**Kick-off: stronger servo for standard mounts**

We sell actuators from a catalogue to model shops, schools and robotics labs. They want more torque in the mounts they already have. The product is a digital metal-case servo motor, which turns a horn to a commanded angle, for steering large model cars and moving small robot joints. Plan on 1,500 a year.

**Performance**
- Travel 120°. Peak torque 3.14 N m (32 kg cm) at 7.4 V, lasting torque 0.78 N m, speed 400°/s at 6 V.
- At most 1° of free play at the horn.
- 500 hours of mixed work before overhaul, at −10 to 50 °C, IP42.
- At most 80 g with horn and lead.

**Fit**
- The mount is in two halves that close round the body, with an opening of 40.5 × 20.5 mm. From 15 mm below the mounting face, the end nearest the output is open for the lead. Four M4 screws sit on 48.5 × 10 mm.
- At most 33 mm below the mounting face and 22 mm above it, horn included.
- The output axis lies 10 mm from the middle of the screw pattern, toward the lead. It carries the 25-tooth, 6 mm servo spline and an M3 horn screw.
- Linkages use 1.5 mm pins. Users need a choice of radii, from 10 mm or less to 17 mm or more.
- Supply 4.8 to 8.4 V; pulses of 0.9 to 2.1 ms at 50 to 333 Hz; three-way plug at 2.54 mm pitch, supply in the middle.

**Service**
Schools do their own repairs, so worn gears must come out with ordinary hand tools.

**Money**
Aim for a works cost of €65 and at most €15,000 of tooling.

**Shop**
We mill, turn, grind, cut gears, bend sheet and assemble electronics. Regular suppliers cast, forge, mould, sinter, stamp, harden, coat and make circuit boards.

**Design reasoning**

**1. Motor and ratio: speed sets one, torque checks the other**

I choose a bought coreless motor, 17 × 20 mm, with 21 mN m at stall and 20,800 rpm at 7.4 V. At 6 V it turns 16,900 rpm, so 249:1 gives 407°/s before friction. For a peak of 3.14 N m at the horn the output wheel must give 3.51 N m, since its bushes take up to 0.37 N m (section 5). That needs 3.51 / (249 × 0.73) = 19.3 mN m, taking 73% train efficiency. The motor still reaches it at 68%.

An iron-cored motor has a heavier rotor to reverse. A brushless one needs a three-phase bridge, which works against the cost aim.

**2. Getting 249:1 into a 20 mm width**

- A worm stage at 40% efficiency would ask 35 mN m of a 21 mN m motor.
- Three spur meshes need about 6.3:1 each. The last wheel has room for 34 teeth, so its pinion would have five.
- Four spur meshes work: 9:45, 14:46, 11:49 and 10:34.

The last wheel is 17.6 mm across in a room 18 mm wide. One more tooth at module 0.5 makes it 18.1 mm.

**3. Folding the train over the motor**

With all axes in a row, the centres add up to 37.1 mm. Half a motor and half an output wheel bring that to 54 mm, against an opening of 40.5 mm. So I fold the train.

- The motor stands upright at x = 9.1, pinion up.
- The first and third gears share x = 1. The first runs on the third's long journal.
- The second gear is at x = 10, only 0.9 mm from the motor axis. The motor pinion occupies the place of its lower bush, so that bush goes on a raised boss and the second wheel becomes a bell over it.

**4. Teeth and journals at stall**

From output to motor, the tooth forces are 413, 152, 39 and 13 N (torque over wheel pitch radius, with losses). Only the last mesh needs module 0.5; the others have 0.3.

- From the second wheel on, the gears are case-hardened 16MnCr5. The motor pinion and first gear are tempered 42CrMo4, not hardened after cutting, so their bores stay true.
- Each pinion is separate from its wheel, because a hob has no run-out beside a larger wheel. Stub teeth on the pinion engage keys in the wheel's hole and carry the torque.
- The third pinion's stem carries about 240 N at its lower bush: 240 × 3.75 / 2.09 = 431 MPa in bending, before the notch effect of its fillet. That effect, and fatigue as the stem turns, must still be worked out.
- Its upper bush sees 336 / (2.77 × 1.35) = 90 MPa, so the bushes are phosphor bronze.

**5. Side load from the horn**

Two phosphor bronze bushes, 2.5 mm long and 9.85 mm apart, carry the output. The upper one, 6 × 10 mm, slides into the top case; friction has the longer arm at its outside, which keeps it still in its seat. The lower one is pressed on a hollow deck boss, and the output gear's hardened bore turns on it. It is 7.6 mm across, since a 10 mm one would shut in the first gear.

A stall pull at the outer horn hole is 3.14 / 0.0189 = 166 N. It puts 297 N on the upper bush, and the tooth force can add 133 N. That 430 N would overload an MR106 ball bearing, whose static rating is roughly 220 N. The 9 mm hole is worse: its pull of 3.14 / 0.009 = 349 N brings the upper bush to 757 N or, with the linkage on the opposite arm, the lower one to 580 N. On bronze that makes 757 / (6 × 2.5) = 50 MPa and 580 / (7.6 × 2.1) = 36 MPa. These, and the third gear's 90 MPa, have yet to be set against the alloy's limit.

The price is friction. Greased, at a coefficient of 0.1, the second case takes the most: 0.1 × (491 × 3 + 580 × 3.8) = 368 N mm, or 0.37 N m.

**6. Knowing the angle and ending the travel**

A potentiometer is cheaper, but its wiper wears, and I must cover 500 hours. I use a magnetic angle chip. An aluminium rod pressed into the output gear passes through the deck boss and holds the magnet above the chip.

A hardened pin in the output gear meets lugs in the top case 77° either side of neutral, 17° beyond the commanded travel. At stall it pushes with 3.51 / 0.0058 = 605 N.

**7. Current and heat**

At 8.4 V the motor could deliver 23.8 × 249 × 0.73 = 4.3 N m, more than the gears are sized for. The controller therefore reads a shunt and limits current to 19.3 / 3.39 = 5.7 A, at 3.39 mN m per ampere, then to 1.45 A after 0.6 s of stall.

Lasting torque takes about 1.42 A with the bushes' share: 1.42² × 1.2 Ω = 2.4 W, or 3.2 W once the copper is hot. Over 6,100 mm² of bare case at 10 W/m²K, that is about 50 K above the air, or 100 °C on the hottest day; a mount round it adds to that. An ordinary neodymium magnet is good to 80 °C, so the encoder's is grade N35SH, good to 150 °C. A silicone pad takes the transistors' heat to the bottom cover, and five grooves add some area to the middle case.

**8. A case without dies**

Three casting dies at about €10,000 each would use the tooling budget twice over, and the bearing seats would still need machining. All three sections are therefore milled from 6061-T6 bar and black anodised.

Each half of the gear room has its pilot and seats cut in one set-up. A 2 mm lip on the middle case guides the top case as the journals enter their bushes, 1.75 mm before it closes. The ears belong to the top case.

An O-ring seals the shaft: its 0.8 mm cord is squeezed into a 0.705 mm gap, or 12%. A rubber grommet seals the lead.

**9. Horn and wiring**

The horn is milled from 6061-T6. Moulded in PA6-GF30 it would weigh 1 g less and need no spline cutting, but it would be close to its strength at stall, and if it broke, a large car couldn't be steered. In aluminium, the pull at the outer hole bends the arm at the 9 mm hole with 166 × 9.9 / 20 = 82 MPa, against a yield of about 275 MPa. The spline's socket is blind, so it is cut with a rotary broach, and a groove at its end takes the chips. Each arm has holes at 9, 12.3, 15.6 and 18.9 mm.

The main board lies on the motor's end cap and takes its two tabs directly. Four 35 mm wires with a keyed plug serve the encoder board. The three-core lead leaves through the end wall nearest the output.

**Making**

- Case sections: milled, tumbled, anodised; grooves sawn; hot-surface sign printed on the top one by the coater.
- Gears: turned and hobbed. Wheel holes are broached; hardened journals and the output gear's bore are ground.
- Output spline: milled with an indexing head, since it is too fine for our hobs.
- Bushes and sensor rod: turned.
- Horn: milled, its socket rotary broached, then anodised.
- Grommet: moulded. Thermal pad: die-cut.
- Circuit boards: bare boards from a supplier, populated and reflowed here.
- Bought: motor, stop pin, O-ring, magnet, connectors, lead, screws.

**Assembly and service**

1. Press the gear bushes into both case halves, and the lower output bush on its boss. Press the pinion on the motor and screw the motor under the deck.
2. Lay the first gear between two deck ribs, which hold it within 0.17 mm of its axis. Add the second gear.
3. Fit the output gear with its pin, rod and magnet. Pass the third gear's stem through the first gear.
4. Grease, add the upper output bush and O-ring, and close the top with four M2 screws.
5. From below, fit the encoder board, grommet and main board. Solder the motor tabs, program the controller and set the zero.
6. Fit the pad and bottom cover, then the horn.

For gear service, the horn and four top screws come off and all gears but the motor pinion lift out. The output gear is sold with its pin, rod and magnet. Motor, pinion and main board with its lead are sold as one soldered unit, programmed and with its current limits trimmed. With the bottom cover off, it comes out from below after the gears and the two motor screws.

After either is changed, the zero is set again. With the horn and bottom cover off, two test pads under the main board are bridged at switch-on; the controller then creeps to both stops and takes its zero midway.

**Check against the brief**

- Travel: met, 120° between stops at ±77°.
- Peak torque: not shown with a cool motor, missed with a hot one. 3.14 N m at the horn and 0.37 N m in the bushes take 19.3 of the motor's 21 mN m, a margin of 8% on guessed efficiency and friction. Copper gains 0.39% of resistance per kelvin, so a winding at 100 °C draws only 6.2 / 1.31 = 4.7 A at 7.4 V, which leaves 3.14 × 4.7 / 5.7 = 2.6 N m. The motor must change for one that gives 19.3 mN m hot. Whether the 5.7 A limit gives 3.14 N m has to be tested.
- Lasting torque: not shown. Its 1.42 A is only 2% under the 1.45 A limit, on the same guesses, so that limit must be reset from measured torque. Heat at 50 °C to be tested, since the case may reach about 100 °C. Metal that hot burns a hand, so the top panel carries the hot-surface sign, W017 of ISO 7010, and the manual says to let the case cool before it is touched. For schools the hazard stays open: the motor must lose less heat or the case needs a guard, and the buyer has to be asked.
- Speed: to be tested. The 2% margin must cover friction, which may thus take only 0.3 mN m at the motor; it has to be worked out before the motor is settled.
- Free play: to be tested. Tooth thinning gives 0.26°; with bearing play and tolerances I estimate 0.65°. The output's bushes have 0.02 mm of play, which adds 0.02 / 8 = 0.0025 rad or 0.14°: about 0.8° in all.
- 500 hours, IP42 and cold running: to be tested.
- Mass: met on paper. The budget is 63.7 g with horn; a sum by pieces with the lead gives about 71 g.
- Mount: met. The body is 40 × 20 mm, and the grommet starts 18.4 mm below the mounting face, in the open end. The servo takes 29.7 mm below the mounting face and 18.3 mm above. Its ears have 4.4 mm slotted holes for the M4 screws, on 48.5 × 10 mm.
- Output position, spline, horn screw and linkage radii: met, with 10 mm toward the lead, 25 teeth, M3, and 9 to 18.9 mm.
- Linkage pins: fit not shown. The holes are drawn at 1.5 mm, like the pins, and need a clearance that remains after anodising.
- Supply, pulses and plug: plug met; electrical range to be tested.
- Hand-tool service: met on paper, with a hexagon key and a cross-head screwdriver. The three compound gears and the output gear lift out from above. The motor pinion is pressed on the motor, whose tabs are soldered to the main board, so it comes out with both as one spare unit. Setting the zero takes a piece of wire across two pads; that routine has to be tested.
- Cost and tooling: not costed; both sums are due before release, at 1,500 a year, against €65 and €15,000. Milled cases save casting dies and a brushed motor saves cost; the grommet's mould, the broaches, with the horn's rotary one, and the pad's die remain.

**Weak spots**

- The stop lugs aren't made for repeated blows at full speed. Their strength against these and the motor's 605 N must be worked out, and the lugs enlarged if it falls short.
- Contact pressure in the last mesh is estimated at 2,140 MPa against a limit of 2,400; to be tested. The softer, tempered gears still need the same sum.
- The third wheel's hole hardens with its teeth, so its press fit will scatter and the keys must carry the torque.
- The thrust ring between the first and third gears is only 0.1 mm wide.
- The output's bushes wear, so free play grows with the hours; to be tested.

design.py (build123d, millimetres) builds the pieces and their assembly, and ends with product, the parts list, where each made piece names the folder of its shop programs. Its other words: bodies: what moves as one, the first standing still; joins: how the copies of a body hold; joints: a tree, each at 0 in the pose drawn; couples: gears, screws, belts and cables; cables: drawn only; order: each copy with the way it comes from, and how far; show: about six seconds of the product at work; stands: false if it is held, hung or bolted down; mounted: what a wall, door or bench holds; yearly: how many are made in a year; spec: the ratings, loads, sizes and flows of such a product; drives: what moves each axis; tools: tool points with their payload; tolerances: datums, sizes and fits that matter, by piece. Part 1 of 2:

FILE: design.py
"""Standard-size digital coreless servo, 32 kg cm, in a milled aluminium case."""

import math
from collections import namedtuple

from build123d import *


# Case. Its three sections share one datum, the middle of the underside; heights (_Z) count from there.
CASE_L, CASE_W, CASE_H, CASE_R, END_R = 40, 20, 37.8, 2, 80  # END_R: the bow of both end walls
FOOT_Z, LOW_JOINT_Z, HIGH_JOINT_Z = 1.3, 7.2, 26.7
SEAM, EDGE, LEAD_IN = 0.15, 0.2, 0.3
PANEL_L, PANEL_W, PANEL_R, PANEL_H, BEVEL = 37, 17.6, 12, 2, 0.6
BOSS_D, BOSS_H, BOSS_EDGE = 13, 1.8, 0.4
PANEL_Z = CASE_H + PANEL_H
BOSS_Z = PANEL_Z + BOSS_H
EAR_L, EAR_W, EAR_T, EAR_R, EAR_Z, EAR_ROOT_R = 54.5, 18.4, 2.2, 2, 29.7, 1.7
MOUNT_X, MOUNT_Y, MOUNT_D, MOUNT_SLOT = 48.5, 10, 4.4, 2.6  # standard servo pattern, 48.5 x 10
GROOVES, GROOVE_W, GROOVE_PITCH, GROOVE_DEPTH, GROOVE_R = 5, 1.3, 2.2, 0.5, 3.5
GROOVE_Z = (LOW_JOINT_Z + HIGH_JOINT_Z - (GROOVES - 1) * GROOVE_PITCH - GROOVE_W) / 2
SCREW_X, SCREW_Y = 35.6, 15.8
SCREW_D, SCREW_CLEAR, SCREW_DRILL_DEPTH, SCREW_TAP_DEPTH = 2, 2.2, 4.3, 3.7  # depths
SMALL_SCREW_D, SMALL_SCREW_CLEAR = 1.6, 1.8  # motor and sensor board
TOP_WALL, TOP_POST, TOP_R = 1, 5.1, 2.1  # gear room: wall, corner post along the diagonal, radius
LIP_H, LIP_T, LIP_R, LIP_PLAY, LIP_RELIEF = 2, 0.8, 1.7, 0.03, 0.1  # the lip that pilots the top case before the journals meet their bushes
MID_WALL, MID_POST, MID_R = 1.3, 5.2, 2.9  # room for motor and boards
REBATE_W, REBATE_H, COVER_LIP_H, COVER_PLAY = 0.6, 0.9, 0.8, 0.04  # lower joint
LEDGE_Z, SEAT_W, FLOOR_Z, WELL_L, WELL_W, WELL_R = 2.1, 1.5, 0.7, 34, 15.8, 6.5  # inside the bottom cover
NOTCH_W, NOTCH_H = 5.6, 3.4  # for the grommet

Gear = namedtuple("Gear", "module teeth shift backlash", defaults=[0.02])
PRESSURE_ANGLE, SHIFT, ROOT_ROUND = 20, 0.4, 0.5
MOTOR_PINION, FIRST_WHEEL = Gear(0.3, 9, SHIFT), Gear(0.3, 45, -SHIFT, 0.05)
FIRST_PINION, SECOND_WHEEL = Gear(0.3, 14, SHIFT), Gear(0.3, 46, -SHIFT)
SECOND_PINION, THIRD_WHEEL = Gear(0.3, 11, SHIFT), Gear(0.3, 49, -SHIFT)
THIRD_PINION, OUTPUT_WHEEL = Gear(0.5, 10, SHIFT, 0.01), Gear(0.5, 34, -SHIFT, 0.01)
SPLINE_TEETH, SPLINE_D, SPLINE_ROOT_D, SPLINE_LAND, RUN_OUT = 25, 5.95, 5.27, 0.1, 0.6  # the 25T, 6 mm servo spline; too fine for a hob, it has milled grooves of 90 degrees


def tip_d(gear):
    return gear.module * (gear.teeth + 2 + 2 * gear.shift)


def root_d(gear):
    return tip_d(gear) - 4.5 * gear.module


def centres(pinion, wheel):
    return pinion.module * (pinion.teeth + wheel.teeth) / 2


OUTPUT_X = -10
CENTRE_X = OUTPUT_X + centres(THIRD_PINION, OUTPUT_WHEEL)
FAR_X = CENTRE_X + centres(FIRST_PINION, SECOND_WHEEL)
MOTOR_X = CENTRE_X + centres(MOTOR_PINION, FIRST_WHEEL)
TRAVEL, POSE = 120, 24

# Compound gears: length of the pinion, its collar of stub teeth, width of the wheel on it
Stage = namedtuple("Stage", "pinion wheel length collar_d collar_l width")
FIRST = Stage(FIRST_PINION, FIRST_WHEEL, 3.1, 4.05, 1, 1)
SECOND = Stage(SECOND_PINION, SECOND_WHEEL, 4.5, 3.15, 1.6, 1.7)
THIRD = Stage(THIRD_PINION, THIRD_WHEEL, 7.5, 4.65, 1.6, 2.45)
COLLAR_PROUD = 0.15  # the third pinion's collar stands out of its wheel and takes the thrust, so that the teeth pass under the far bush's flange
THIRD_WEB = THIRD.collar_l - COLLAR_PROUD
PRESS, LIGHT_PRESS, KEY_PLAY, NICK = 0.02, 0.01, 0.005, 0.1
BELL_D, BELL_BORE, BELL_H = 7.6, 6, 6.6  # the second wheel's drum
SECOND_DISH_D, SECOND_DISH_H, THIRD_DISH_D = 10.5, 0.7, 11.8  # turned recesses that lighten the two wheels

# The second and third pinion have ground journals that run in bronze bushes; the first gear turns on the third's long journal, the stem
Bush = namedtuple("Bush", "bore d flange_d")
CENTRE_BUSH, FAR_BUSH = Bush(2.8, 3.8, 4.6), Bush(2, 2.8, 3.6)
BUSH_L, BUSH_FLANGE_T, BUSH_SEAT, RUNNING_PLAY, END_PLAY = 1.6, 0.3, 1.7, 0.03, 0.15
JOURNAL_L = BUSH_L + BUSH_FLANGE_T
STEM_L = FIRST.length + JOURNAL_L
THRUST_D, THRUST_H, STEM_FILLET = 3.6, 0.2, 0.3  # the third pinion's face that rests on the first, inside its roots and clear of the second wheel's tips
DECK_Z, DECK_T, FAR_BOSS_D, WHEEL_ROOM_D, GUIDE_L = 25.9, 1.2, 5.6, 14.2, 7
FIRST_Z = DECK_Z + BUSH_FLANGE_T
THIRD_Z = FIRST_Z + FIRST.length + THRUST_H
GEAR_TOP_Z = THIRD_Z + THIRD.length
SECOND_Z = GEAR_TOP_Z - SECOND.length
FAR_BOSS_Z = SECOND_Z - BUSH_FLANGE_T
ROOF_Z = GEAR_TOP_Z + END_PLAY + BUSH_FLANGE_T
CEILING_Z, DOME_D, CHANNEL_D, CHANNEL_W, CHANNEL_Z = 37.1, 15.6, 10.6, 4.8, 38.8  # inside the top case

# Output gear, with heights from its lower end, and its bearings
BEARING_BORE, BEARING_D, BEARING_W, BEARING_PLAY, LOWER_BUSH_D = 6, 10, 2.5, 0.02, 7.6  # bronze bushes; the lower one is smaller, so that the first wheel lifts out past it
OUTPUT_Z, SPLINE_L = 27.6, 3.5
OUTPUT_L = BOSS_Z + SPLINE_L - OUTPUT_Z
SEAL_CORD, GLAND_D, GLAND_H, SHAFT_HOLE_D, BEARING_FLOOR_Z = 0.8, 7.4, 1.1, 6.2, 40.1  # O-ring 6 x 0.8, squeezed by 12%
UPPER_BEARING_Z = BEARING_FLOOR_Z - END_PLAY - BEARING_W
HUB_D, HUB_H, HUB_ROOT_R, OUTPUT_W, NECK_D = 11.6, 2, 0.8, 4.5, 6.6
NECK_H = UPPER_BEARING_Z - OUTPUT_Z
RELIEF_D, RELIEF_H, DRILL_ANGLE, SENSOR_SEAT_D, SENSOR_SEAT_H = 6.6, 4.2, 118, 4, 7.5  # under the gear
RECESS_D = LOWER_BUSH_D + BEARING_PLAY  # the gear's hardened bore turns on the lower bush
JOURNAL_D, SPIGOT_D = BEARING_BORE - 0.01, BEARING_BORE - 0.02  # the journal turns in the upper bush; the lower bush is pressed on the spigot
HORN_SCREW_D, HORN_TAP_DEPTH, HORN_DRILL_DEPTH = 3, 6.2, 7.2
STOP_R, STOP_PIN_D, STOP_PIN_L, STOP_PIN_DEPTH = 5.8, 2.5, 6, 3.3
STOP_SEAT_D, STOP_SEAT_L, STOP_PILOT_D, STOP_PILOT_L = STOP_PIN_D - PRESS, 3.1, 2.4, 3.6  # the pin's chamfer comes to rest on the reamer's step
LUG_FROM, LUG_TO, LUG_Y, LUG_Z, LUG_R = -0.9, 2.2, 5.4, 34.4, 1.7  # the two lugs that stop the pin
CRADLE_D, CRADLE_ANGLE = 2.7, 76  # each lug is hollowed to the pin's round, which it meets 77 degrees from neutral

# Boards
BOARD_L, BOARD_W, BOARD_T, BOARD_CUT, BOARD_Z = 36.8, 16.6, 1, 4.8, 2.8
SENSOR_BOARD_L, SENSOR_BOARD_W, SENSOR_BOARD_T, SENSOR_BOARD_CUT = 14, 16.8, 0.8, 3.8
LEAD_PAD_X, LEAD_HOLE_D, TAB_HOLE_D, PLUG_PITCH = -13.4, 1, 1.5, 2.54
WIRE_PAD_X, WIRE_PITCH, WIRE_HOLE_D, WIRE_D = -1.6, 1.8, 0.6, 0.7
SOCKET_X, SOCKET_T, SOCKET_W, SOCKET_H, SOCKET_PITCH = -4, 2.9, 6, 4.25, 1  # JST SH, four ways
TONGUE_T, TONGUE_W, TONGUE_L, TONGUE_OFFSET, MATED_H = 1.7, 5, 3, 0.2, 6.3  # its plug, keyed by a tongue that lies off the middle
PAD_T, PAD_GAP = 1.5, 0.3

# Motor, 17 x 20. Its insulating end cap is the main board's seat
MOTOR_D, MOTOR_L, MOTOR_BORE, MOTOR_FLARE, MOTOR_FLARE_H = 17, 20, 17.03, 0.15, 0.5
MOTOR_Z = BOARD_Z + BOARD_T + MOTOR_L
NOSE_D, NOSE_H, MOTOR_SHAFT_D, MOTOR_SCREW_Y = 5, 0.8, 1.2, 5.5
MOTOR_PINION_Z, MOTOR_PINION_L, PINION_ROOM_D, PINION_ROOM_Z = 25, 2.3, 4, 27.7
MOTOR_PINION_BORE = MOTOR_SHAFT_D - LIGHT_PRESS
TAB_Y, TAB_W, TAB_T, TAB_L = 5.5, 1.3, 0.4, 1.5

# Angle sensor
SENSOR_BORE, MAGNET_D, MAGNET_H, MAGNET_SEAT_D = 4.4, 3, 2, 3.1
SENSOR_SHAFT_D = SENSOR_SEAT_D + PRESS
SENSOR_BOSS_Z = OUTPUT_Z + BEARING_W + LEAD_IN
MAGNET_Z = DECK_Z - DECK_T
SENSOR_SHAFT_L = OUTPUT_Z + SENSOR_SEAT_H - MAGNET_Z
SHELF_Z, BAY_END_X, CHIP_ROOM_W, CROSS_ROOM_L, SENSOR_SCREW_Y = 21.9, -1.5, 8.6, 6.4, 6.3

# Horn, with heights from the end of the spline
HORN_R, HORN_TIP_D, HORN_ROOT_W, HORN_DISC_D, HORN_T, HORN_TOP = 22, 4.6, 10.4, 12, 2, 2.4
HORN_HOLES, HORN_HOLE_D, HORN_HOLE_R, HORN_HOLE_PITCH = 4, 1.5, 9, 3.3
LAST_HOLE_R = HORN_HOLE_R + (HORN_HOLES - 1) * HORN_HOLE_PITCH
COLLAR_D, COLLAR_BORE, COLLAR_H, MOAT_D, MOAT_H = 7.4, 5.9, 0.5, 9, 0.8
HORN_HUB_D, HORN_HUB_H, HORN_WEB, HORN_CLEAR = 9, 3, 0.8, 3.2  # the socket is a push fit on the 25T spline
BUTTON_L, BUTTON_D, BUTTON_H, BUTTON_RIM, BUTTON_FLAT, BUTTON_KEY = 6, 5.7, 1.65, 0.25, 2.6, 2  # ISO 7380 M3 x 6
CHIP_GROOVE_H, HUB_FILLET, MOAT_FILLET = 0.4, 0.5, 0.3

# Grommet, lead and plug
GROMMET_L, GROMMET_W, GROMMET_H, GROMMET_TAPER, GROMMET_R = 6, 7.2, 4.8, 4, 1.2
FLANGE_T, FLANGE_OVER, SQUEEZE, FOOT_SQUEEZE = 1.8, 0.5, 0.2, 0.3  # the notch squeezes the neck by a sixth, onto the lead
LEAD_D, LEAD_Z = 1.4, LOW_JOINT_Z + NOTCH_H / 2
PLUG_L, PLUG_W, PLUG_T, PLUG_X, PLUG_Y = 14, 7.9, 2.6, -10, 31  # JR plug, 2.54 pitch
LOOP_X, LOOP_Y = 1, 15

LOW = (Align.CENTER, Align.CENTER, Align.MIN)
HIGH = (Align.CENTER, Align.CENTER, Align.MAX)
CORNERS = [(sx * SCREW_X / 2, sy * SCREW_Y / 2) for sx in (-1, 1) for sy in (-1, 1)]
LEAD_PADS = [(LEAD_PAD_X, k * PLUG_PITCH) for k in (-1, 0, 1)]  # signal, supply, ground
WIRE_YS = [(k - 1.5) * WIRE_PITCH for k in range(4)]
CRADLES = [(OUTPUT_X - STOP_R * math.cos(math.radians(CRADLE_ANGLE)), side * STOP_R * math.sin(math.radians(CRADLE_ANGLE))) for side in (-1, 1)]
TABS = [(MOTOR_X, side * TAB_Y) for side in (-1, 1)]


def level(z):
    return Plane.XY.offset(z)


def edges_at(part, z):
    return part.edges().filter_by_position(Axis.Z, z - 1e-4, z + 1e-4).filter_by(Plane.XY)


def rim_at(part, z):
    """The outer edges of the widest flat face at a height."""
    faces = part.faces().filter_by(Plane.XY).filter_by_position(Axis.Z, z - 1e-4, z + 1e-4)
    return max(faces, key=lambda f: f.bounding_box().diagonal).outer_wire().edges()


def circles_at(part, z, d):
    return edges_at(part, z).filter_by(GeomType.CIRCLE).filter_by(lambda e: abs(2 * e.radius - d) < 1e-4)


def case_outline(inset=0, r=CASE_R):
    """Straight sides and bowed ends."""
    end, y = CASE_L / 2 - inset, CASE_W / 2 - inset
    x = CASE_L / 2 - END_R + math.sqrt((END_R - inset) ** 2 - y ** 2)
    with BuildSketch() as outline:
        with BuildLine():
            for side in (-1, 1):
                ThreePointArc((side * x, -y), (side * end, 0), (side * x, y))
                Line((-x, side * y), (x, side * y))
        make_face()
        fillet(outline.vertices(), r)
    return outline.sketch


def room_outline(wall, post, r, grow=0):
    """An eight-sided room that leaves a post for the screw in each corner."""
    wall, post = wall - grow, post - grow
    with BuildSketch() as outline:
        Rectangle(CASE_L - 2 * wall, CASE_W - 2 * wall)
        chamfer(outline.vertices(), post * math.sqrt(2) - 2 * wall)
        fillet(outline.vertices(), r + grow)
    return outline.sketch


def panel_outline():
    with BuildSketch() as outline:
        SlotOverall(PANEL_L, 2 * PANEL_R)
        Rectangle(CASE_L, PANEL_W, mode=Mode.INTERSECT)
    return outline.sketch


def ear_outline():
    case = case_outline()
    with BuildSketch() as outline:
        RectangleRounded(EAR_L, EAR_W, EAR_R)
        add(case)
        fillet([v for v in outline.vertices() if abs(abs(v.Y) - EAR_W / 2) < 1e-4 and abs(v.X) < CASE_L / 2], EAR_ROOT_R)
    return outline.sketch


def stop_room_outline():
    """The gear room at the height of the two stop lugs."""
    room = room_outline(TOP_WALL, TOP_POST, TOP_R)
    with BuildSketch() as outline:
        add(room)
        with Locations(*[(OUTPUT_X + (LUG_FROM + LUG_TO) / 2, side * CASE_W / 2) for side in (-1, 1)]):
            Rectangle(LUG_TO - LUG_FROM, CASE_W - 2 * LUG_Y, mode=Mode.SUBTRACT)
        fillet([v for v in outline.vertices() if abs(v.Y) > LUG_Y + 1 and LUG_FROM - 0.01 < v.X - OUTPUT_X < LUG_TO + 0.01], LUG_R)
        with Locations(*CRADLES):
            Circle(CRADLE_D / 2)
    return outline.sketch


def dome_outline():
    with BuildSketch() as outline:
        SlotCenterPoint(((CENTRE_X + FAR_X) / 2, 0), (FAR_X, 0), DOME_D)
    return outline.sketch


def channel_outline():
    """A horseshoe that thins the roof round the two bush seats."""
    r = CHANNEL_D / 2
    with BuildLine() as path:
        Line((CENTRE_X, r), (FAR_X, r))
        ThreePointArc((FAR_X, r), (FAR_X + r, 0), (FAR_X, -r))
        Line((FAR_X, -r), (CENTRE_X, -r))
    with BuildSketch() as outline:
        SlotArc(path.wire(), CHANNEL_W)
    return outline.sketch


def lip_outline():
    """Only its sides and ends pilot; the corners stand clear."""
    return room_outline(TOP_WALL, TOP_POST + LIP_RELIEF, TOP_R, -LIP_PLAY)


def deck_outline():
    """The deck inside the lip. Two ribs hold the first wheel near its axis until the stem is through it."""
    room = room_outline(TOP_WALL + LIP_T, TOP_POST + LIP_T, LIP_R)
    with BuildSketch() as outline:
        add(room)
        with Locations((CENTRE_X, 0)):
            Rectangle(GUIDE_L, CASE_W, mode=Mode.SUBTRACT)
            Circle(WHEEL_ROOM_D / 2)
        fillet([v for v in outline.vertices() if abs(v.Y) > WHEEL_ROOM_D / 2 and abs(v.X - CENTRE_X) < GUIDE_L], LIP_R)
    return outline.sketch


def chip_room_outline():
    with BuildSketch() as outline:
        with Locations((OUTPUT_X, 0)):
            RectangleRounded(2 * (BAY_END_X - OUTPUT_X) - 0.4, CHIP_ROOM_W, MID_R)
    return outline.sketch


def cross_room_outline():
    """Lightens the deck between the encoder's screws and the motor."""
    with BuildSketch() as outline:
        with Locations((BAY_END_X, 0)):
            RectangleRounded(CROSS_ROOM_L, CASE_W - 2 * MID_WALL, MID_R, align=(Align.MAX, Align.CENTER))
    return outline.sketch


def far_boss_outline():
    """The far bush's boss, cut back where the first wheel drops past it."""
    with BuildSketch() as outline:
        with Locations((FAR_X, 0)):
            Circle(FAR_BOSS_D / 2)
        with Locations((CENTRE_X, 0)):
            Circle(WHEEL_ROOM_D / 2, mode=Mode.SUBTRACT)
    return outline.sketch


def ledge_outline():
    """The cover's floor is sunk clear of the main board, except for a seat under its lead end."""
    room = room_outline(MID_WALL, MID_POST, MID_R)
    with BuildSketch() as outline:
        add(room)
        with Locations((SEAT_W, 0)):
            add(room, mode=Mode.INTERSECT)
    return outline.sketch


def well_outline(inset=0):
    with BuildSketch() as outline:
        RectangleRounded(WELL_L - 2 * inset, WELL_W - 2 * inset, WELL_R - inset)
    return outline.sketch


def tooth_gaps(gear, play=0):
    """All the round-bottomed gaps of an involute gear, with a tooth on +x; with play, the keys of a hole that fits it."""
    alpha, pitch_r = math.radians(PRESSURE_ANGLE), gear.module * gear.teeth / 2
    base_r, floor_r, top_r = pitch_r * math.cos(alpha), root_d(gear) / 2 + play, tip_d(gear) / 2 + 0.04
    start_r = max(base_r, floor_r + ROOT_ROUND * gear.module)
    thickness = gear.module * (math.pi / 2 + 2 * gear.shift * math.tan(alpha)) - gear.backlash + 2 * play

    def flank(r, side):
        roll = math.acos(base_r / r)
        half = math.pi / gear.teeth - (thickness / (2 * pitch_r) + math.tan(alpha) - alpha - math.tan(roll) + roll)
        return r * math.cos(half), side * r * math.sin(half)

    with BuildSketch() as gap:
        with BuildLine():
            for side in (-1, 1):
                ThreePointArc(flank(start_r, side), flank((start_r + top_r) / 2, side), flank(top_r, side))
            ThreePointArc(flank(start_r, -1), (floor_r, 0), flank(start_r, 1))
            Polyline(flank(top_r, -1), (top_r + gear.module, 0), flank(top_r, 1))
        make_face()
    with BuildSketch() as gaps:
        with PolarLocations(0, gear.teeth, start_angle=180 / gear.teeth):
            add(gap.sketch)
    return gaps.sketch


def spline_corners():
    """The outline of the spline: vee grooves, and teeth with a small land."""
    tip, root, corners = SPLINE_D / 2, SPLINE_ROOT_D / 2, []
    for k in range(SPLINE_TEETH):
        tooth = 2 * math.pi * k / SPLINE_TEETH
        for r, angle in ((tip, tooth - SPLINE_LAND / 2 / tip), (tip, tooth + SPLINE_LAND / 2 / tip), (root, tooth + math.pi / SPLINE_TEETH)):
            corners.append((r * math.cos(angle), r * math.sin(angle)))
    return corners


def collar_hole(stage):
    """The wheel's hole: a light press on the tips of the collar's stub teeth, with keys between them that carry the torque."""
    keys = tooth_gaps(stage.pinion, KEY_PLAY)
    with BuildSketch() as hole:
        Circle((stage.collar_d - LIGHT_PRESS) / 2)
        add(keys, mode=Mode.SUBTRACT)
    return hole.sketch


def half_section(points):
    """A section to revolve about z, from (radius, height) corners."""
    with BuildSketch(Plane.XZ) as section:
        with BuildLine():
            Polyline(points, close=True)
        make_face()
    return section.sketch


def lead_in(d, width=LEAD_IN, height=None):
    """The cone that opens a bore's mouth, which lies on z = 0 and looks down."""
    with BuildPart() as cone:
        Cone(d / 2 + width, d / 2, height or width, align=LOW)
    return cone.part


def make_top_case():
    mouths = lead_in(BEARING_D), lead_in(GLAND_D)
    with BuildPart() as case:
        extrude(level(HIGH_JOINT_Z) * case_outline(), CASE_H - HIGH_JOINT_Z)
        chamfer(rim_at(case, HIGH_JOINT_Z), SEAM)
        chamfer(rim_at(case, CASE_H), EDGE, EDGE * math.sqrt(3), reference=case.faces().sort_by(Axis.Z)[-1])
        extrude(level(CASE_H) * panel_outline(), PANEL_H)
        chamfer(rim_at(case, PANEL_Z), BEVEL)
        with Locations((OUTPUT_X, 0, PANEL_Z)):
            Cylinder(BOSS_D / 2, BOSS_H, align=LOW)
        chamfer(rim_at(case, BOSS_Z), BOSS_EDGE)
        # Ears, with holes that are slotted out to the tips
        extrude(level(EAR_Z) * ear_outline(), EAR_T)
        with BuildSketch(level(EAR_Z)):
            with GridLocations(MOUNT_X, MOUNT_Y, 2, 2):
                Circle(MOUNT_D / 2)
            with GridLocations(EAR_L, MOUNT_Y, 2, 2):
                Rectangle(EAR_L - MOUNT_X, MOUNT_SLOT)
        extrude(amount=EAR_T, mode=Mode.SUBTRACT)
        # Gear room, stop lugs and the dome under the panel
        extrude(level(HIGH_JOINT_Z) * room_outline(TOP_WALL, TOP_POST, TOP_R), LUG_Z - HIGH_JOINT_Z, mode=Mode.SUBTRACT)
        extrude(level(LUG_Z) * stop_room_outline(), CEILING_Z - LUG_Z, mode=Mode.SUBTRACT)
        extrude(level(CEILING_Z) * dome_outline(), ROOF_Z - CEILING_Z, mode=Mode.SUBTRACT)
        extrude(level(ROOF_Z) * channel_outline(), CHANNEL_Z - ROOF_Z, dir=(0, 0, 1), mode=Mode.SUBTRACT)
        # Seats of the bearing (H7), the shaft's ring and the two bushes (H7)
        with Locations((OUTPUT_X, 0, CEILING_Z)):
            Cylinder(BEARING_D / 2, BEARING_FLOOR_Z - CEILING_Z, align=LOW, mode=Mode.SUBTRACT)
            Cylinder(GLAND_D / 2, BEARING_FLOOR_Z + GLAND_H - CEILING_Z, align=LOW, mode=Mode.SUBTRACT)
            Cylinder(SHAFT_HOLE_D / 2, BOSS_Z - CEILING_Z, align=LOW, mode=Mode.SUBTRACT)
        for z, mouth in zip((CEILING_Z, BEARING_FLOOR_Z), mouths):
            with Locations((OUTPUT_X, 0, z)):
                add(mouth, mode=Mode.SUBTRACT)
        for x, bush in ((CENTRE_X, CENTRE_BUSH), (FAR_X, FAR_BUSH)):
            with Locations((x, 0, ROOF_Z)):
                Cylinder(bush.d / 2, BUSH_SEAT, align=LOW, mode=Mode.SUBTRACT)
            chamfer(circles_at(case, ROOF_Z, bush.d), SEAM)
        with Locations(*[(x, y, CASE_H) for x, y in CORNERS]):
            Hole(SCREW_CLEAR / 2)
    return case.part


def make_middle_case():
    core, flare = case_outline(GROOVE_DEPTH, GROOVE_R), lead_in(MOTOR_BORE, MOTOR_FLARE, MOTOR_FLARE_H)
    with BuildPart() as case:
        extrude(level(LOW_JOINT_Z) * case_outline(), HIGH_JOINT_Z - LOW_JOINT_Z)
        chamfer(rim_at(case, LOW_JOINT_Z) + rim_at(case, HIGH_JOINT_Z), SEAM)
        # Cooling grooves
        with BuildSketch(*[level(GROOVE_Z + k * GROOVE_PITCH) for k in range(GROOVES)]):
            Rectangle(CASE_L + 2, CASE_W + 2)
            add(core, mode=Mode.SUBTRACT)
        extrude(amount=GROOVE_W, mode=Mode.SUBTRACT)
        # Deck, with its lip, the far bush's boss and the lower bearing's boss
        extrude(level(HIGH_JOINT_Z) * lip_outline(), LIP_H)
        chamfer(rim_at(case, HIGH_JOINT_Z + LIP_H), LEAD_IN)
        extrude(level(DECK_Z) * deck_outline(), 2 * LIP_H, dir=(0, 0, 1), mode=Mode.SUBTRACT)
        extrude(level(DECK_Z) * far_boss_outline(), FAR_BOSS_Z - DECK_Z)
        with Locations((OUTPUT_X, 0, DECK_Z)):
            Cylinder(NECK_D / 2, OUTPUT_Z - DECK_Z, align=LOW)
            Cylinder(SPIGOT_D / 2, SENSOR_BOSS_Z - DECK_Z, align=LOW)
        chamfer(rim_at(case, SENSOR_BOSS_Z), LEAD_IN)
        # Rooms under the deck, the cover's rebate and the grommet's notch
        extrude(level(LOW_JOINT_Z) * room_outline(MID_WALL, MID_POST, MID_R), SHELF_Z - LOW_JOINT_Z, mode=Mode.SUBTRACT)
        extrude(level(LOW_JOINT_Z) * room_outline(MID_WALL, MID_POST, MID_R, REBATE_W), REBATE_H, mode=Mode.SUBTRACT)
        extrude(level(SHELF_Z) * chip_room_outline(), MAGNET_Z - SHELF_Z, mode=Mode.SUBTRACT)
        extrude(level(SHELF_Z) * cross_room_outline(), MAGNET_Z - SHELF_Z, mode=Mode.SUBTRACT)
        with Locations((-CASE_L / 2, 0, LOW_JOINT_Z)):
            Box(4 * MID_WALL, NOTCH_W, NOTCH_H, align=LOW, mode=Mode.SUBTRACT)
        # The motor's bore (H7), and the room for its pinion, which opens toward the first wheel
        with Locations((MOTOR_X, 0, SHELF_Z)):
            add(flare, mode=Mode.SUBTRACT)
            Cylinder(MOTOR_BORE / 2, MOTOR_Z - SHELF_Z, align=LOW, mode=Mode.SUBTRACT)
            Cylinder(NOSE_D / 2 + 0.1, MOTOR_Z + NOSE_H + 0.2 - SHELF_Z, align=LOW, mode=Mode.SUBTRACT)
            Cylinder(PINION_ROOM_D / 2, PINION_ROOM_Z - SHELF_Z, align=LOW, mode=Mode.SUBTRACT)
        with Locations(*[(MOTOR_X, side * MOTOR_SCREW_Y, DECK_Z) for side in (-1, 1)]):
            Hole(SMALL_SCREW_CLEAR / 2, DECK_Z - MOTOR_Z)
        # Room for the sensor shaft, seats of the two bushes (H7), tapped holes
        with Locations((OUTPUT_X, 0, SENSOR_BOSS_Z)):
            Hole(SENSOR_BORE / 2)
        chamfer(circles_at(case, SENSOR_BOSS_Z, SENSOR_BORE), SEAM)
        for x, z, bush in ((CENTRE_X, DECK_Z, CENTRE_BUSH), (FAR_X, FAR_BOSS_Z, FAR_BUSH)):
            with Locations((x, 0, z)):
                Hole(bush.d / 2, BUSH_SEAT)
            chamfer(circles_at(case, z, bush.d), SEAM)
        with Locations(*[(OUTPUT_X, side * SENSOR_SCREW_Y, DECK_Z) for side in (-1, 1)]):
            Hole(SMALL_SCREW_D / 2, DECK_Z - SHELF_Z)
        with Locations(*[(x, y, HIGH_JOINT_Z) for x, y in CORNERS]):
            Cylinder(SCREW_D / 2, SCREW_TAP_DEPTH, align=HIGH, mode=Mode.SUBTRACT)
            Cylinder(0.4 * SCREW_D, SCREW_DRILL_DEPTH, align=HIGH, mode=Mode.SUBTRACT)
        with Locations(*[(x, y, LOW_JOINT_Z) for x, y in CORNERS]):
            Cylinder(SCREW_D / 2, SCREW_TAP_DEPTH, align=LOW, mode=Mode.SUBTRACT)
            Cylinder(0.4 * SCREW_D, SCREW_DRILL_DEPTH, align=LOW, mode=Mode.SUBTRACT)
    return case.part


def make_bottom_cover():
    with BuildPart() as cover:
        extrude(level(FOOT_Z) * case_outline(), LOW_JOINT_Z - FOOT_Z)
        chamfer(rim_at(cover, FOOT_Z) + rim_at(cover, LOW_JOINT_Z), SEAM)
        extrude(panel_outline(), FOOT_Z)
        chamfer(rim_at(cover, 0), BEVEL)
        extrude(level(LOW_JOINT_Z) * room_outline(MID_WALL, MID_POST, MID_R, REBATE_W - COVER_PLAY), COVER_LIP_H)
        chamfer(rim_at(cover, LOW_JOINT_Z + COVER_LIP_H), LEAD_IN)
        extrude(level(BOARD_Z) * room_outline(MID_WALL, MID_POST, MID_R), LOW_JOINT_Z, mode=Mode.SUBTRACT)
        extrude(level(LEDGE_Z) * ledge_outline(), BOARD_Z - LEDGE_Z, mode=Mode.SUBTRACT)
        extrude(level(FLOOR_Z) * well_outline(), LEDGE_Z - FLOOR_Z, mode=Mode.SUBTRACT)
        with Locations((-CASE_L / 2, 0, LOW_JOINT_Z)):
            Box(4 * MID_WALL, NOTCH_W, NOTCH_H, align=LOW, mode=Mode.SUBTRACT)
        with Locations(*[(x, y, LOW_JOINT_Z) for x, y in CORNERS]):
            Hole(SCREW_CLEAR / 2)
    return cover.part


def pinion_blank(stage):
    """The teeth run right through; at the lower end they are turned down to the collar that the wheel is pressed on."""
    collar, tip = stage.collar_d / 2, tip_d(stage.pinion) / 2
    with BuildPart() as pinion:
        revolve(half_section([(0, 0), (collar - NICK, 0), (collar, 2 * NICK), (collar, stage.collar_l), (tip, stage.collar_l), (tip, stage.length - NICK),
                              (tip - NICK, stage.length), (0, stage.length)]), Axis.Z)
        extrude(tooth_gaps(stage.pinion), stage.length, dir=(0, 0, 1), mode=Mode.SUBTRACT)
    return pinion.part


def journal(bush, length=JOURNAL_L, root=EDGE):
    """Stands on z = 0, with a fillet at its root and a lead-in at its end."""
    r = (bush.bore - RUNNING_PLAY) / 2
    with BuildPart() as pin:
        with BuildSketch(Plane.XZ):
            with BuildLine():
                Polyline((r, root), (r, length - EDGE), (r - EDGE, length), (0, length), (0, 0), (r + root, 0))
                RadiusArc((r + root, 0), (r, root), root)
            make_face()
        revolve(axis=Axis.Z)
    return pin.part


def make_first_pinion():
    blank = pinion_blank(FIRST)
    with BuildPart() as pinion:
        add(blank)
        Hole(CENTRE_BUSH.bore / 2)
        chamfer(circles_at(pinion, FIRST.length, CENTRE_BUSH.bore), LEAD_IN)
    return pinion.part


def make_second_pinion():
    blank, pin = pinion_blank(SECOND), journal(FAR_BUSH)
    with BuildPart() as pinion:
        add(blank)
        add(pin, rotation=(180, 0, 0))
        with Locations((0, 0, SECOND.length)):
            add(pin)
    return pinion.part


def make_third_pinion():
    blank, pin, stem = pinion_blank(THIRD), journal(CENTRE_BUSH), journal(CENTRE_BUSH, STEM_L, STEM_FILLET)
    with BuildPart() as pinion:
        add(blank)
        add(pin, rotation=(180, 0, 0))
        with Locations((0, 0, THIRD.length)):
            Cylinder(THRUST_D / 2, THRUST_H, align=LOW)
        with Locations((0, 0, THIRD.length + THRUST_H)):
            add(stem)
    return pinion.part


def make_motor_pinion():
    with BuildPart() as pinion:
        Cylinder(tip_d(MOTOR_PINION) / 2, MOTOR_PINION_L, align=LOW)
        Hole(MOTOR_PINION_BORE / 2)
        chamfer(edges_at(pinion, 0), NICK)
        extrude(tooth_gaps(MOTOR_PINION), MOTOR_PINION_L, dir=(0, 0, 1), mode=Mode.SUBTRACT)
    return pinion.part


def collar_seat(stage, z):
    """The room for a pinion's collar under a wheel's face at z, countersunk so that the keys find their gaps."""
    hole, mouth = collar_hole(stage), stage.collar_d / 2 + NICK
    with BuildPart() as seat:
        extrude(level(z) * hole, stage.collar_l, dir=(0, 0, -1))
        with Locations((0, 0, z)):
            Cone(mouth - 2 * LEAD_IN, mouth, 2 * LEAD_IN, align=HIGH)
    return seat.part


def make_first_wheel():
    seat = collar_seat(FIRST, FIRST.width)
    with BuildPart() as wheel:
        Cylinder(tip_d(FIRST_WHEEL) / 2, FIRST.width, align=LOW)
        extrude(tooth_gaps(FIRST_WHEEL), FIRST.width, dir=(0, 0, 1), mode=Mode.SUBTRACT)
        add(seat, mode=Mode.SUBTRACT)
    return wheel.part


def make_second_wheel():
    """A bell: the teeth lie low, round the far bush's boss, and the drum carries the pinion above it."""
    seat = collar_seat(SECOND, BELL_H)
    with BuildPart() as wheel:
        Cylinder(tip_d(SECOND_WHEEL) / 2, SECOND.width, align=LOW)
        Cylinder(BELL_D / 2, BELL_H, align=LOW)
        chamfer(rim_at(wheel, BELL_H), EDGE)
        Cylinder(BELL_BORE / 2, BELL_H - SECOND.collar_l, align=LOW, mode=Mode.SUBTRACT)
        Cylinder(SECOND_DISH_D / 2, SECOND_DISH_H, align=LOW, mode=Mode.SUBTRACT)
        extrude(tooth_gaps(SECOND_WHEEL), SECOND.width, dir=(0, 0, 1), mode=Mode.SUBTRACT)
        add(seat, mode=Mode.SUBTRACT)
    return wheel.part


def make_third_wheel():
    seat = collar_seat(THIRD, THIRD_WEB)
    with BuildPart() as wheel:
        Cylinder(tip_d(THIRD_WHEEL) / 2, THIRD.width, align=LOW)
        with Locations((0, 0, THIRD.width)):
            Hole(THIRD_DISH_D / 2, THIRD.width - THIRD_WEB)
        extrude(tooth_gaps(THIRD_WHEEL), THIRD.width, dir=(0, 0, 1), mode=Mode.SUBTRACT)
        add(seat, mode=Mode.SUBTRACT)
    return wheel.part


def make_output_gear():
    point = RELIEF_D / 2 / math.tan(math.radians(DRILL_ANGLE / 2))
    with BuildPart() as gear:
        Cylinder(HUB_D / 2, HUB_H, align=LOW)
        with Locations((0, 0, HUB_H)):
            Cylinder(tip_d(OUTPUT_WHEEL) / 2, OUTPUT_W, align=LOW)
        fillet(circles_at(gear, HUB_H, HUB_D), HUB_ROOT_R)
        Cylinder(NECK_D / 2, NECK_H, align=LOW)
        Cylinder(JOURNAL_D / 2, OUTPUT_L - SPLINE_L, align=LOW)  # ground, for the upper bush
        with BuildSketch(level(OUTPUT_L)):
            Polygon(*spline_corners(), align=None)
        extrude(amount=-SPLINE_L)
        with Locations((0, 0, OUTPUT_L - SPLINE_L)):
            Cone(SPLINE_D / 2 - 0.01, SPLINE_ROOT_D / 2 - 0.01, RUN_OUT, align=LOW)
        revolve(half_section([(SPLINE_D / 2 - EDGE, OUTPUT_L), (SPLINE_D, OUTPUT_L), (SPLINE_D / 2 + EDGE, OUTPUT_L - 2 * EDGE)]), Axis.Z, mode=Mode.SUBTRACT)
        Cylinder(RECESS_D / 2, BEARING_W, align=LOW, mode=Mode.SUBTRACT)
        chamfer(circles_at(gear, 0, RECESS_D), LEAD_IN)
        # The relief's cone leads the sensor shaft into its seat
        revolve(half_section([(0, 0), (RELIEF_D / 2, 0), (RELIEF_D / 2, RELIEF_H), (0, RELIEF_H + point)]), Axis.Z, mode=Mode.SUBTRACT)
        Cylinder(SENSOR_SEAT_D / 2, SENSOR_SEAT_H, align=LOW, mode=Mode.SUBTRACT)
        with Locations((0, 0, OUTPUT_L)):
            Hole(HORN_SCREW_D / 2, HORN_TAP_DEPTH)
            Hole((HORN_SCREW_D - 0.5) / 2, HORN_DRILL_DEPTH)
        with Locations((-STOP_R, 0, HUB_H + OUTPUT_W)):
            Hole(STOP_SEAT_D / 2, STOP_SEAT_L)
            Hole(STOP_PILOT_D / 2, STOP_PILOT_L)
        extrude(level(HUB_H) * tooth_gaps(OUTPUT_WHEEL), OUTPUT_W, dir=(0, 0, 1), mode=Mode.SUBTRACT)
    return gear.part


def make_bush(size):
    with BuildPart() as bush:
        Cylinder(size.flange_d / 2, BUSH_FLANGE_T, align=HIGH)
        Cylinder((size.d + PRESS) / 2, BUSH_L, align=LOW)
        chamfer(rim_at(bush, BUSH_L), SEAM)
        Hole(size.bore / 2)
        chamfer(circles_at(bush, -BUSH_FLANGE_T, size.bore), EDGE)
    return bush.part


def make_pin_bush():
    return make_bush(CENTRE_BUSH)


def make_far_bush():
    return make_bush(FAR_BUSH)


def make_sensor_shaft():
    """It is pressed home in the output gear and hangs clear of the deck; its foot holds the magnet."""
    with BuildPart() as shaft:
        Cylinder(SENSOR_SHAFT_D / 2, SENSOR_SHAFT_L, align=LOW)
        chamfer(rim_at(shaft, SENSOR_SHAFT_L), LEAD_IN)
        chamfer(rim_at(shaft, 0), SEAM)
        Cylinder(MAGNET_SEAT_D / 2, MAGNET_H, align=LOW, mode=Mode.SUBTRACT)
    return shaft.part


def make_horn():
    under = HORN_TOP - HORN_T
    tip_y = HORN_R - HORN_TIP_D / 2
    with BuildPart() as horn:
        with BuildSketch(level(under)) as plan:
            with Locations((0, tip_y), (0, -tip_y)):
                Circle(HORN_TIP_D / 2)
            # The flanks are tangent to the tips
            slant = math.atan2(HORN_ROOT_W / 2, tip_y) - math.asin(HORN_TIP_D / 2 / math.hypot(HORN_ROOT_W / 2, tip_y))
            x, y = HORN_TIP_D / 2 * math.cos(slant), tip_y + HORN_TIP_D / 2 * math.sin(slant)
            Polygon((HORN_ROOT_W / 2, 0), (x, y), (-x, y), (-HORN_ROOT_W / 2, 0), (-x, -y), (x, -y), align=None)
        extrude(amount=HORN_T)
        with Locations((0, 0, under)):
            Cylinder(HORN_DISC_D / 2, HORN_T, align=LOW)
            Cylinder(HORN_HUB_D / 2, HORN_HUB_H + under, align=HIGH)
        with Locations((0, 0, HORN_TOP)):
            Hole(MOAT_D / 2, MOAT_H)
        with Locations((0, 0, HORN_TOP - MOAT_H)):
            Cylinder(COLLAR_D / 2, MOAT_H + COLLAR_H, align=LOW)
        with Locations((0, 0, HORN_TOP + COLLAR_H)):
            CounterBoreHole(HORN_CLEAR / 2, COLLAR_BORE / 2, HORN_TOP + COLLAR_H - HORN_WEB)
        fillet(circles_at(horn, under, HORN_HUB_D), HUB_FILLET)
        fillet(edges_at(horn, HORN_TOP - MOAT_H), MOAT_FILLET)
        with BuildSketch():
            Polygon(*spline_corners(), align=None)
            Circle(SPLINE_ROOT_D / 2 + NICK)
        extrude(amount=-HORN_HUB_H, mode=Mode.SUBTRACT)
        Cylinder(SPLINE_D / 2 + NICK, CHIP_GROOVE_H, align=HIGH, mode=Mode.SUBTRACT)  # takes the rotary broach's chips
        with Locations((0, 0, -HORN_HUB_H)):
            Cone(SPLINE_D / 2 + NICK, SPLINE_ROOT_D / 2, RUN_OUT, align=LOW, mode=Mode.SUBTRACT)
        with Locations(*[(0, side * (HORN_HOLE_R + k * HORN_HOLE_PITCH), HORN_TOP) for side in (-1, 1) for k in range(HORN_HOLES)]):
            Hole(HORN_HOLE_D / 2)
    return horn.part


def make_grommet():
    """The sleeve points to -x from the case's wall. The neck is clamped in the notch, and the flange reaches down and presses the main board onto its seat."""
    top, foot = NOTCH_H / 2 + FLANGE_OVER, LEAD_Z - BOARD_Z - BOARD_T + FOOT_SQUEEZE
    with BuildPart() as grommet:
        with BuildSketch(Plane.YZ):
            RectangleRounded(GROMMET_W, GROMMET_H, GROMMET_R)
        extrude(amount=-GROMMET_L, taper=GROMMET_TAPER)
        fillet(grommet.faces().sort_by(Axis.X)[0].edges(), LEAD_IN)
        with BuildSketch(Plane.YZ):
            Rectangle(NOTCH_W + 2 * SQUEEZE, NOTCH_H + 2 * SQUEEZE)
        extrude(amount=MID_WALL)
        with BuildSketch(Plane.YZ.offset(MID_WALL)):
            with Locations((0, top)):
                RectangleRounded(NOTCH_W + FLANGE_OVER, top + foot, LEAD_IN, align=(Align.CENTER, Align.MAX))
        extrude(amount=FLANGE_T)
        with BuildSketch(Plane.YZ):
            SlotOverall(3 * LEAD_D, LEAD_D)
        extrude(amount=GROMMET_L, both=True, mode=Mode.SUBTRACT)
    return grommet.part


def board_outline(length, width, cut):
    with BuildSketch() as outline:
        Rectangle(length, width)
        chamfer(outline.vertices(), cut)
    return outline.sketch


def make_main_board():
    with BuildPart() as board:
        extrude(board_outline(BOARD_L, BOARD_W, BOARD_CUT), BOARD_T)
        with Locations(*LEAD_PADS):
            Hole(LEAD_HOLE_D / 2)
        with Locations(*[(WIRE_PAD_X, y) for y in WIRE_YS]):
            Hole(WIRE_HOLE_D / 2)
        with Locations(*TABS):
            Hole(TAB_HOLE_D / 2)
    return board.part


def make_sensor_board():
    with BuildPart() as board:
        extrude(board_outline(SENSOR_BOARD_L, SENSOR_BOARD_W, SENSOR_BOARD_CUT), SENSOR_BOARD_T)
        with Locations((0, -SENSOR_SCREW_Y), (0, SENSOR_SCREW_Y)):
            Hole(SMALL_SCREW_CLEAR / 2)
    return board.part


def make_thermal_pad():
    """Soft gap filler: the transistors sink into it by a quarter, and it lifts the board against the motor's end cap with under 10 N."""
    with BuildPart() as pad:
        extrude(well_outline(PAD_GAP), PAD_T)
    return pad.part


def make_motor_stator():
    """Steel can with its fixed inner magnet, brush cap and two tabs; the front face lies on z = 0."""
    r, bore = MOTOR_D / 2, MOTOR_SHAFT_D / 2 + 0.01
    with BuildPart() as stator:
        Cylinder(r, MOTOR_L, align=HIGH)
        chamfer(stator.edges().filter_by(GeomType.CIRCLE), LEAD_IN)
        Cylinder(NOSE_D / 2, NOSE_H, align=LOW)
        # The air gap between magnet and can, and the brush room
        revolve(half_section([(0, -19), (r - 0.7, -19), (r - 0.7, -3.2), (r - 1.7, -3.2), (r - 1.7, -15), (bore, -15), (bore, NOSE_H), (0, NOSE_H)]), Axis.Z, mode=Mode.SUBTRACT)
        with Locations((0, -MOTOR_SCREW_Y), (0, MOTOR_SCREW_Y)):
            Hole(SMALL_SCREW_D / 2, 2.8)
        with Locations(*[(0, y, -MOTOR_L) for _, y in TABS]):
            Box(TAB_W, TAB_T, TAB_L, align=HIGH)
    return stator.part


def make_motor_rotor():
    """Shaft, commutator and the cup-shaped winding."""
    r, shaft, top = MOTOR_D / 2, MOTOR_SHAFT_D / 2, MOTOR_PINION_Z + MOTOR_PINION_L - MOTOR_Z
    with BuildPart() as rotor:
        revolve(half_section([(0, -18.8), (1.3, -18.8), (1.3, -16.4), (r - 0.9, -16.4), (r - 0.9, -3.6), (r - 1.5, -3.6), (r - 1.5, -15.4), (shaft, -15.4),
                              (shaft, top - NICK), (shaft - NICK, top), (0, top)]), Axis.Z)
    return rotor.part


def make_output_bush(bore, d):
    with BuildPart() as bush:
        Cylinder(d / 2, BEARING_W, align=LOW)
        chamfer(bush.edges().filter_by(GeomType.CIRCLE), NICK)
        Hole(bore / 2)
    return bush.part


def make_lower_bush():
    return make_output_bush(SPIGOT_D - LIGHT_PRESS, LOWER_BUSH_D)


def make_upper_bush():
    return make_output_bush(JOURNAL_D + BEARING_PLAY, BEARING_D)


def make_screw(d, length, head_d, head_h):
    """A pan head screw with a cross recess; the face that bears lies on z = 0."""
    with BuildPart() as screw:
        Cylinder(head_d / 2, head_h, align=LOW)
        fillet(rim_at(screw, head_h), 0.6 * head_h)
        Cylinder(d / 2, length, align=HIGH)
        chamfer(rim_at(screw, -length), 0.12 * d)
        with BuildSketch(Plane.XZ, Plane.YZ):
            with Locations((0, head_h)):
                Polygon((-0.3 * head_d, 0), (-0.1 * head_d, -0.8 * head_h), (0.1 * head_d, -0.8 * head_h), (0.3 * head_d, 0), align=None)
        extrude(amount=0.07 * head_d, both=True, mode=Mode.SUBTRACT)
    return screw.part


def make_horn_screw():
    """A button head screw with a hexagon socket; the face that bears lies on z = 0."""
    with BuildPart() as screw:
        with BuildSketch(Plane.XZ):
            with BuildLine():
                Polyline((BUTTON_FLAT / 2, BUTTON_H), (0, BUTTON_H), (0, 0), (BUTTON_D / 2, 0), (BUTTON_D / 2, BUTTON_RIM))
                RadiusArc((BUTTON_FLAT / 2, BUTTON_H), (BUTTON_D / 2, BUTTON_RIM), BUTTON_D / 2)
            make_face()
        revolve(axis=Axis.Z)
        Cylinder(HORN_SCREW_D / 2, BUTTON_L, align=HIGH)
        chamfer(rim_at(screw, -BUTTON_L), 0.12 * HORN_SCREW_D)
        with BuildSketch(level(BUTTON_H)):
            RegularPolygon(BUTTON_KEY / 2, 6, major_radius=False)
        extrude(amount=-0.6 * BUTTON_KEY, mode=Mode.SUBTRACT)
    return screw.part


def make_stop_pin():
    with BuildPart() as pin:
        Cylinder(STOP_PIN_D / 2, STOP_PIN_L, align=LOW)
        chamfer(pin.edges().filter_by(GeomType.CIRCLE), LEAD_IN)
    return pin.part


def make_magnet():
    with BuildPart() as magnet:
        Cylinder(MAGNET_D / 2, MAGNET_H, align=LOW)
        chamfer(magnet.edges().filter_by(GeomType.CIRCLE), SEAM)
    return magnet.part


def make_shaft_seal():
    with BuildPart() as ring:
        Torus((BEARING_BORE + SEAL_CORD) / 2, SEAL_CORD / 2)
    return ring.part


def make_plug():
    """Three sockets in a row; two bevelled edges key it. The wires enter at x = 0."""
    with BuildPart() as plug:
        Box(PLUG_L, PLUG_W, PLUG_T, align=(Align.MIN, Align.CENTER, Align.MIN))
        chamfer(plug.edges().filter_by(Axis.X).group_by(Axis.Z)[-1], 0.7)
        with Locations(*[(PLUG_L, y, PLUG_T / 2) for _, y in LEAD_PADS]):
            Box(12, 1, 1, mode=Mode.SUBTRACT)
        with Locations(*[(PLUG_L - 5, y, PLUG_T) for _, y in LEAD_PADS]):
            Box(3, 1.4, 1, mode=Mode.SUBTRACT)
    return plug.part


def make_encoder_socket():
    """Stands on its board, on z = 0."""
    with BuildPart() as socket:
        Box(SOCKET_T, SOCKET_W, SOCKET_H, align=LOW)
        with Locations((TONGUE_OFFSET, 0, SOCKET_H)):
            Box(TONGUE_T, TONGUE_W, TONGUE_L, align=HIGH, mode=Mode.SUBTRACT)
    return socket.part


def make_encoder_plug():
    """In its socket's coordinates."""
    with BuildPart() as plug:
        with Locations((TONGUE_OFFSET, 0, SOCKET_H)):
            Box(TONGUE_T + PRESS, TONGUE_W, TONGUE_L, align=HIGH)
        chamfer(rim_at(plug, SOCKET_H - TONGUE_L), LEAD_IN)
        with Locations((0, 0, SOCKET_H)):
            Box(SOCKET_T, TONGUE_W, MATED_H - SOCKET_H, align=LOW)
    return plug.part


def meshed(turn, gear, mate, toward):
    """How the mate stands when the gear is turned by turn; toward is the direction from the gear to its mate."""
    return (toward + 180 + 180 / mate.teeth - (turn - toward) * gear.teeth / mate.teeth) % 360

THIRD_TURN = meshed(POSE, OUTPUT_WHEEL, THIRD_PINION, 0)
SECOND_TURN = meshed(THIRD_TURN, THIRD_WHEEL, SECOND_PINION, 0)
FIRST_TURN = meshed(SECOND_TURN, SECOND_WHEEL, FIRST_PINION, 180)
MOTOR_TURN = meshed(FIRST_TURN, FIRST_WHEEL, MOTOR_PINION, 0)
OUTPUT = Pos(OUTPUT_X, 0, 0) * Rot(0, 0, POSE)
HORN_Z = OUTPUT_Z + OUTPUT_L
SENSOR_BOARD_Z = SHELF_Z - SENSOR_BOARD_T

if __name__ == "__main__":
    flip = Rot(180, 0, 0)
    bush, far_bush = make_pin_bush(), make_far_bush()
    top_screw, cover_screw, small_screw = make_screw(SCREW_D, 14, 3.5, 1.3), make_screw(SCREW_D, 9, 3.5, 1.3), make_screw(SMALL_SCREW_D, 4, 3.2, 1.3)
    assembly = Compound(children=[
        Location() * make_middle_case(),  # Middle case-1
        Location() * make_top_case(),  # Top case-1
        Location() * make_bottom_cover(),  # Bottom cover-1
        *[Pos(x, y, CASE_H) * top_screw for x, y in CORNERS],  # Top screw
        *[Pos(x, y, FOOT_Z) * flip * cover_screw for x, y in CORNERS],  # Cover screw
        Pos(MOTOR_X, 0, MOTOR_Z) * make_motor_stator(),  # Motor stator-1
        Pos(MOTOR_X, 0, MOTOR_Z) * make_motor_rotor(),  # Motor rotor-1
        *[Pos(MOTOR_X, side * MOTOR_SCREW_Y, DECK_Z) * small_screw for side in (-1, 1)],  # Motor screw
        Pos(MOTOR_X, 0, MOTOR_PINION_Z) * Rot(0, 0, MOTOR_TURN) * make_motor_pinion(),  # Motor pinion-1
        Pos(CENTRE_X, 0, DECK_Z) * flip * bush,  # Pin bush-1
        Pos(CENTRE_X, 0, ROOF_Z) * bush,  # Pin bush-2
        Pos(FAR_X, 0, FAR_BOSS_Z) * flip * far_bush,  # Far bush-1
        Pos(FAR_X, 0, ROOF_Z) * far_bush,  # Far bush-2
        Pos(CENTRE_X, 0, FIRST_Z) * Rot(0, 0, FIRST_TURN) * make_first_pinion(),  # First pinion-1
        Pos(CENTRE_X, 0, FIRST_Z) * Rot(0, 0, FIRST_TURN) * make_first_wheel(),  # First wheel-1
        Pos(FAR_X, 0, SECOND_Z) * Rot(0, 0, SECOND_TURN) * make_second_pinion(),  # Second pinion-1
        Pos(FAR_X, 0, SECOND_Z + SECOND.collar_l - BELL_H) * Rot(0, 0, SECOND_TURN) * make_second_wheel(),  # Second wheel-1
        Pos(CENTRE_X, 0, GEAR_TOP_Z) * Rot(0, 0, THIRD_TURN) * flip * make_third_pinion(),  # Third pinion-1
        Pos(CENTRE_X, 0, GEAR_TOP_Z - COLLAR_PROUD) * Rot(0, 0, THIRD_TURN) * flip * make_third_wheel(),  # Third wheel-1
        OUTPUT * Pos(0, 0, OUTPUT_Z) * make_output_gear(),  # Output gear-1
        OUTPUT * Pos(-STOP_R, 0, OUTPUT_Z + HUB_H + OUTPUT_W - STOP_PIN_DEPTH) * make_stop_pin(),  # Stop pin-1
        Pos(OUTPUT_X, 0, OUTPUT_Z) * make_lower_bush(),  # Lower bush-1
        Pos(OUTPUT_X, 0, UPPER_BEARING_Z) * make_upper_bush(),  # Upper bush-1
        Pos(OUTPUT_X, 0, BEARING_FLOOR_Z + GLAND_H - SEAL_CORD / 2) * make_shaft_seal(),  # Shaft seal-1
        OUTPUT * Pos(0, 0, MAGNET_Z) * make_sensor_shaft(),  # Sensor shaft-1
        OUTPUT * Pos(0, 0, MAGNET_Z) * make_magnet(),  # Encoder magnet-1
        Pos(OUTPUT_X, 0, SENSOR_BOARD_Z) * make_sensor_board(),  # Encoder board-1
        *[Pos(OUTPUT_X, side * SENSOR_SCREW_Y, SENSOR_BOARD_Z) * flip * small_screw for side in (-1, 1)],  # Board screw
        Pos(OUTPUT_X + SOCKET_X, 0, SENSOR_BOARD_Z) * flip * make_encoder_socket(),  # Encoder socket-1
        Pos(OUTPUT_X + SOCKET_X, 0, SENSOR_BOARD_Z) * flip * make_encoder_plug(),  # Encoder plug-1
        Pos(0, 0, BOARD_Z) * make_main_board(),  # Main board-1
        Pos(0, 0, FLOOR_Z) * make_thermal_pad(),  # Thermal pad-1
        Pos(-CASE_L / 2, 0, LEAD_Z) * make_grommet(),  # Grommet-1
        Pos(PLUG_X, PLUG_Y, 0) * Rot(0, 0, 180) * make_plug(),  # Plug-1
        OUTPUT * Pos(0, 0, HORN_Z) * make_horn(),  # Horn-1
        OUTPUT * Pos(0, 0, HORN_Z + HORN_WEB) * make_horn_screw(),  # Horn screw-1
    ])

UP, DOWN = [0, 0, 1], [0, 0, -1]
ALUMINIUM = {"material": "aluminium 6061-T6", "finish": "black anodised"}
GEAR_STEEL = {"material": "case-hardening steel 16MnCr5", "finish": "steel"}
TEMPERED_STEEL = {"material": "alloy steel 42CrMo4", "finish": "steel"}
MOTOR = "coreless DC motor 17 x 20, 7.4 V, 6.2 A and 21 mNm at stall, 20800 rpm"


def screw(name, d, pitch, length, grams):
    return {"bought": name, "material": "steel", "finish": "blackened steel", "grams": grams,
            "threads": [{"male": True, "d": d, "pitch": pitch, "from": [0, 0, 0], "to": [0, 0, -length]}]}


def tapped(d, pitch, x, y, z0, z1):
    return {"male": False, "d": d, "pitch": pitch, "from": [x, y, z0], "to": [x, y, z1]}


def hinge(name, x, z, **more):
    return {"name": name, "type": "hinge", "on": "case", "moves": name, "at": [x, 0, z], "axis": UP, **more}


def couple(follows, drive, pinion, wheel, between):
    return {"follows": follows, "drive": drive, "ratio": -wheel.teeth / pinion.teeth, "between": between}


def lead_core(k, finish):
    """One core of the lead, from its hole in the main board through the grommet, and round behind the case to the plug."""
    y, wall, floor = k * LEAD_D, -CASE_L / 2, LEAD_D / 2
    return {"d": LEAD_D, "finish": finish, "through": [
        ["case", [LEAD_PAD_X, k * PLUG_PITCH, BOARD_Z + BOARD_T], UP],
        ["case", [wall + MID_WALL + FLANGE_T, y, LEAD_Z], [-1, 0, 0]],
        ["case", [wall - GROMMET_L, y, LEAD_Z], [-1, 0, 0]],
        ["case", [wall - 12, y + 0.6, LEAD_Z + 1.2], [-1, 0.15, 0.15]],
        ["case", [wall - 19.5 + y, 7.5, LEAD_Z - 2], [0, 1, -0.6]],
        ["case", [wall - 12, LOOP_Y - y, 2], [1, 0, -0.2]],
        ["case", [wall, LOOP_Y - y, floor], [1, 0, 0]],
        ["case", [LOOP_X, LOOP_Y - y, floor], [1, 0, 0]],
        ["case", [LOOP_X + (PLUG_Y - LOOP_Y) / 2 + y, (LOOP_Y + PLUG_Y) / 2, floor], [0, 1, 0]],
        ["case", [LOOP_X, PLUG_Y + y, floor], [-1, 0, 0]],
        ["case", [PLUG_X, PLUG_Y + k * PLUG_PITCH, PLUG_T / 2], [-1, 0, 0]]]}


def sensor_wire(k, finish):
    """35 long, with a loop that lets the main board lie beside the case while the plug goes in."""
    x, y, z, r = OUTPUT_X + SOCKET_X, (k - 1.5) * SOCKET_PITCH, SENSOR_BOARD_Z - MATED_H, 3 * WIRE_D
    arch = (WIRE_PAD_X - x) / 2 - r
    return {"d": WIRE_D, "finish": finish, "through": [
        ["case", [x, y, z], DOWN],
        ["case", [x, y, z - 1], DOWN],
        ["case", [x + r, y, z - 1 - r], [1, 0, 0]],
        ["case", [x + 2 * r, y, z - 1], UP],
        ["case", [WIRE_PAD_X - arch, y, z + arch], [1, 0, 0]],
        ["case", [WIRE_PAD_X, y, z], DOWN],
        ["case", [WIRE_PAD_X, WIRE_YS[k], BOARD_Z + BOARD_T], DOWN]]}


def copies(name, count):
    return [f"{name}-{k + 1}" for k in range(count)]


def put(names, way=None, travel=20):
    return {"put": names, "from": way, "travel": travel} if way else {"put": names}


def pair(name, first, second, way):
    return {"group": name, "steps": [put([first]), put([second], way, 12)]}
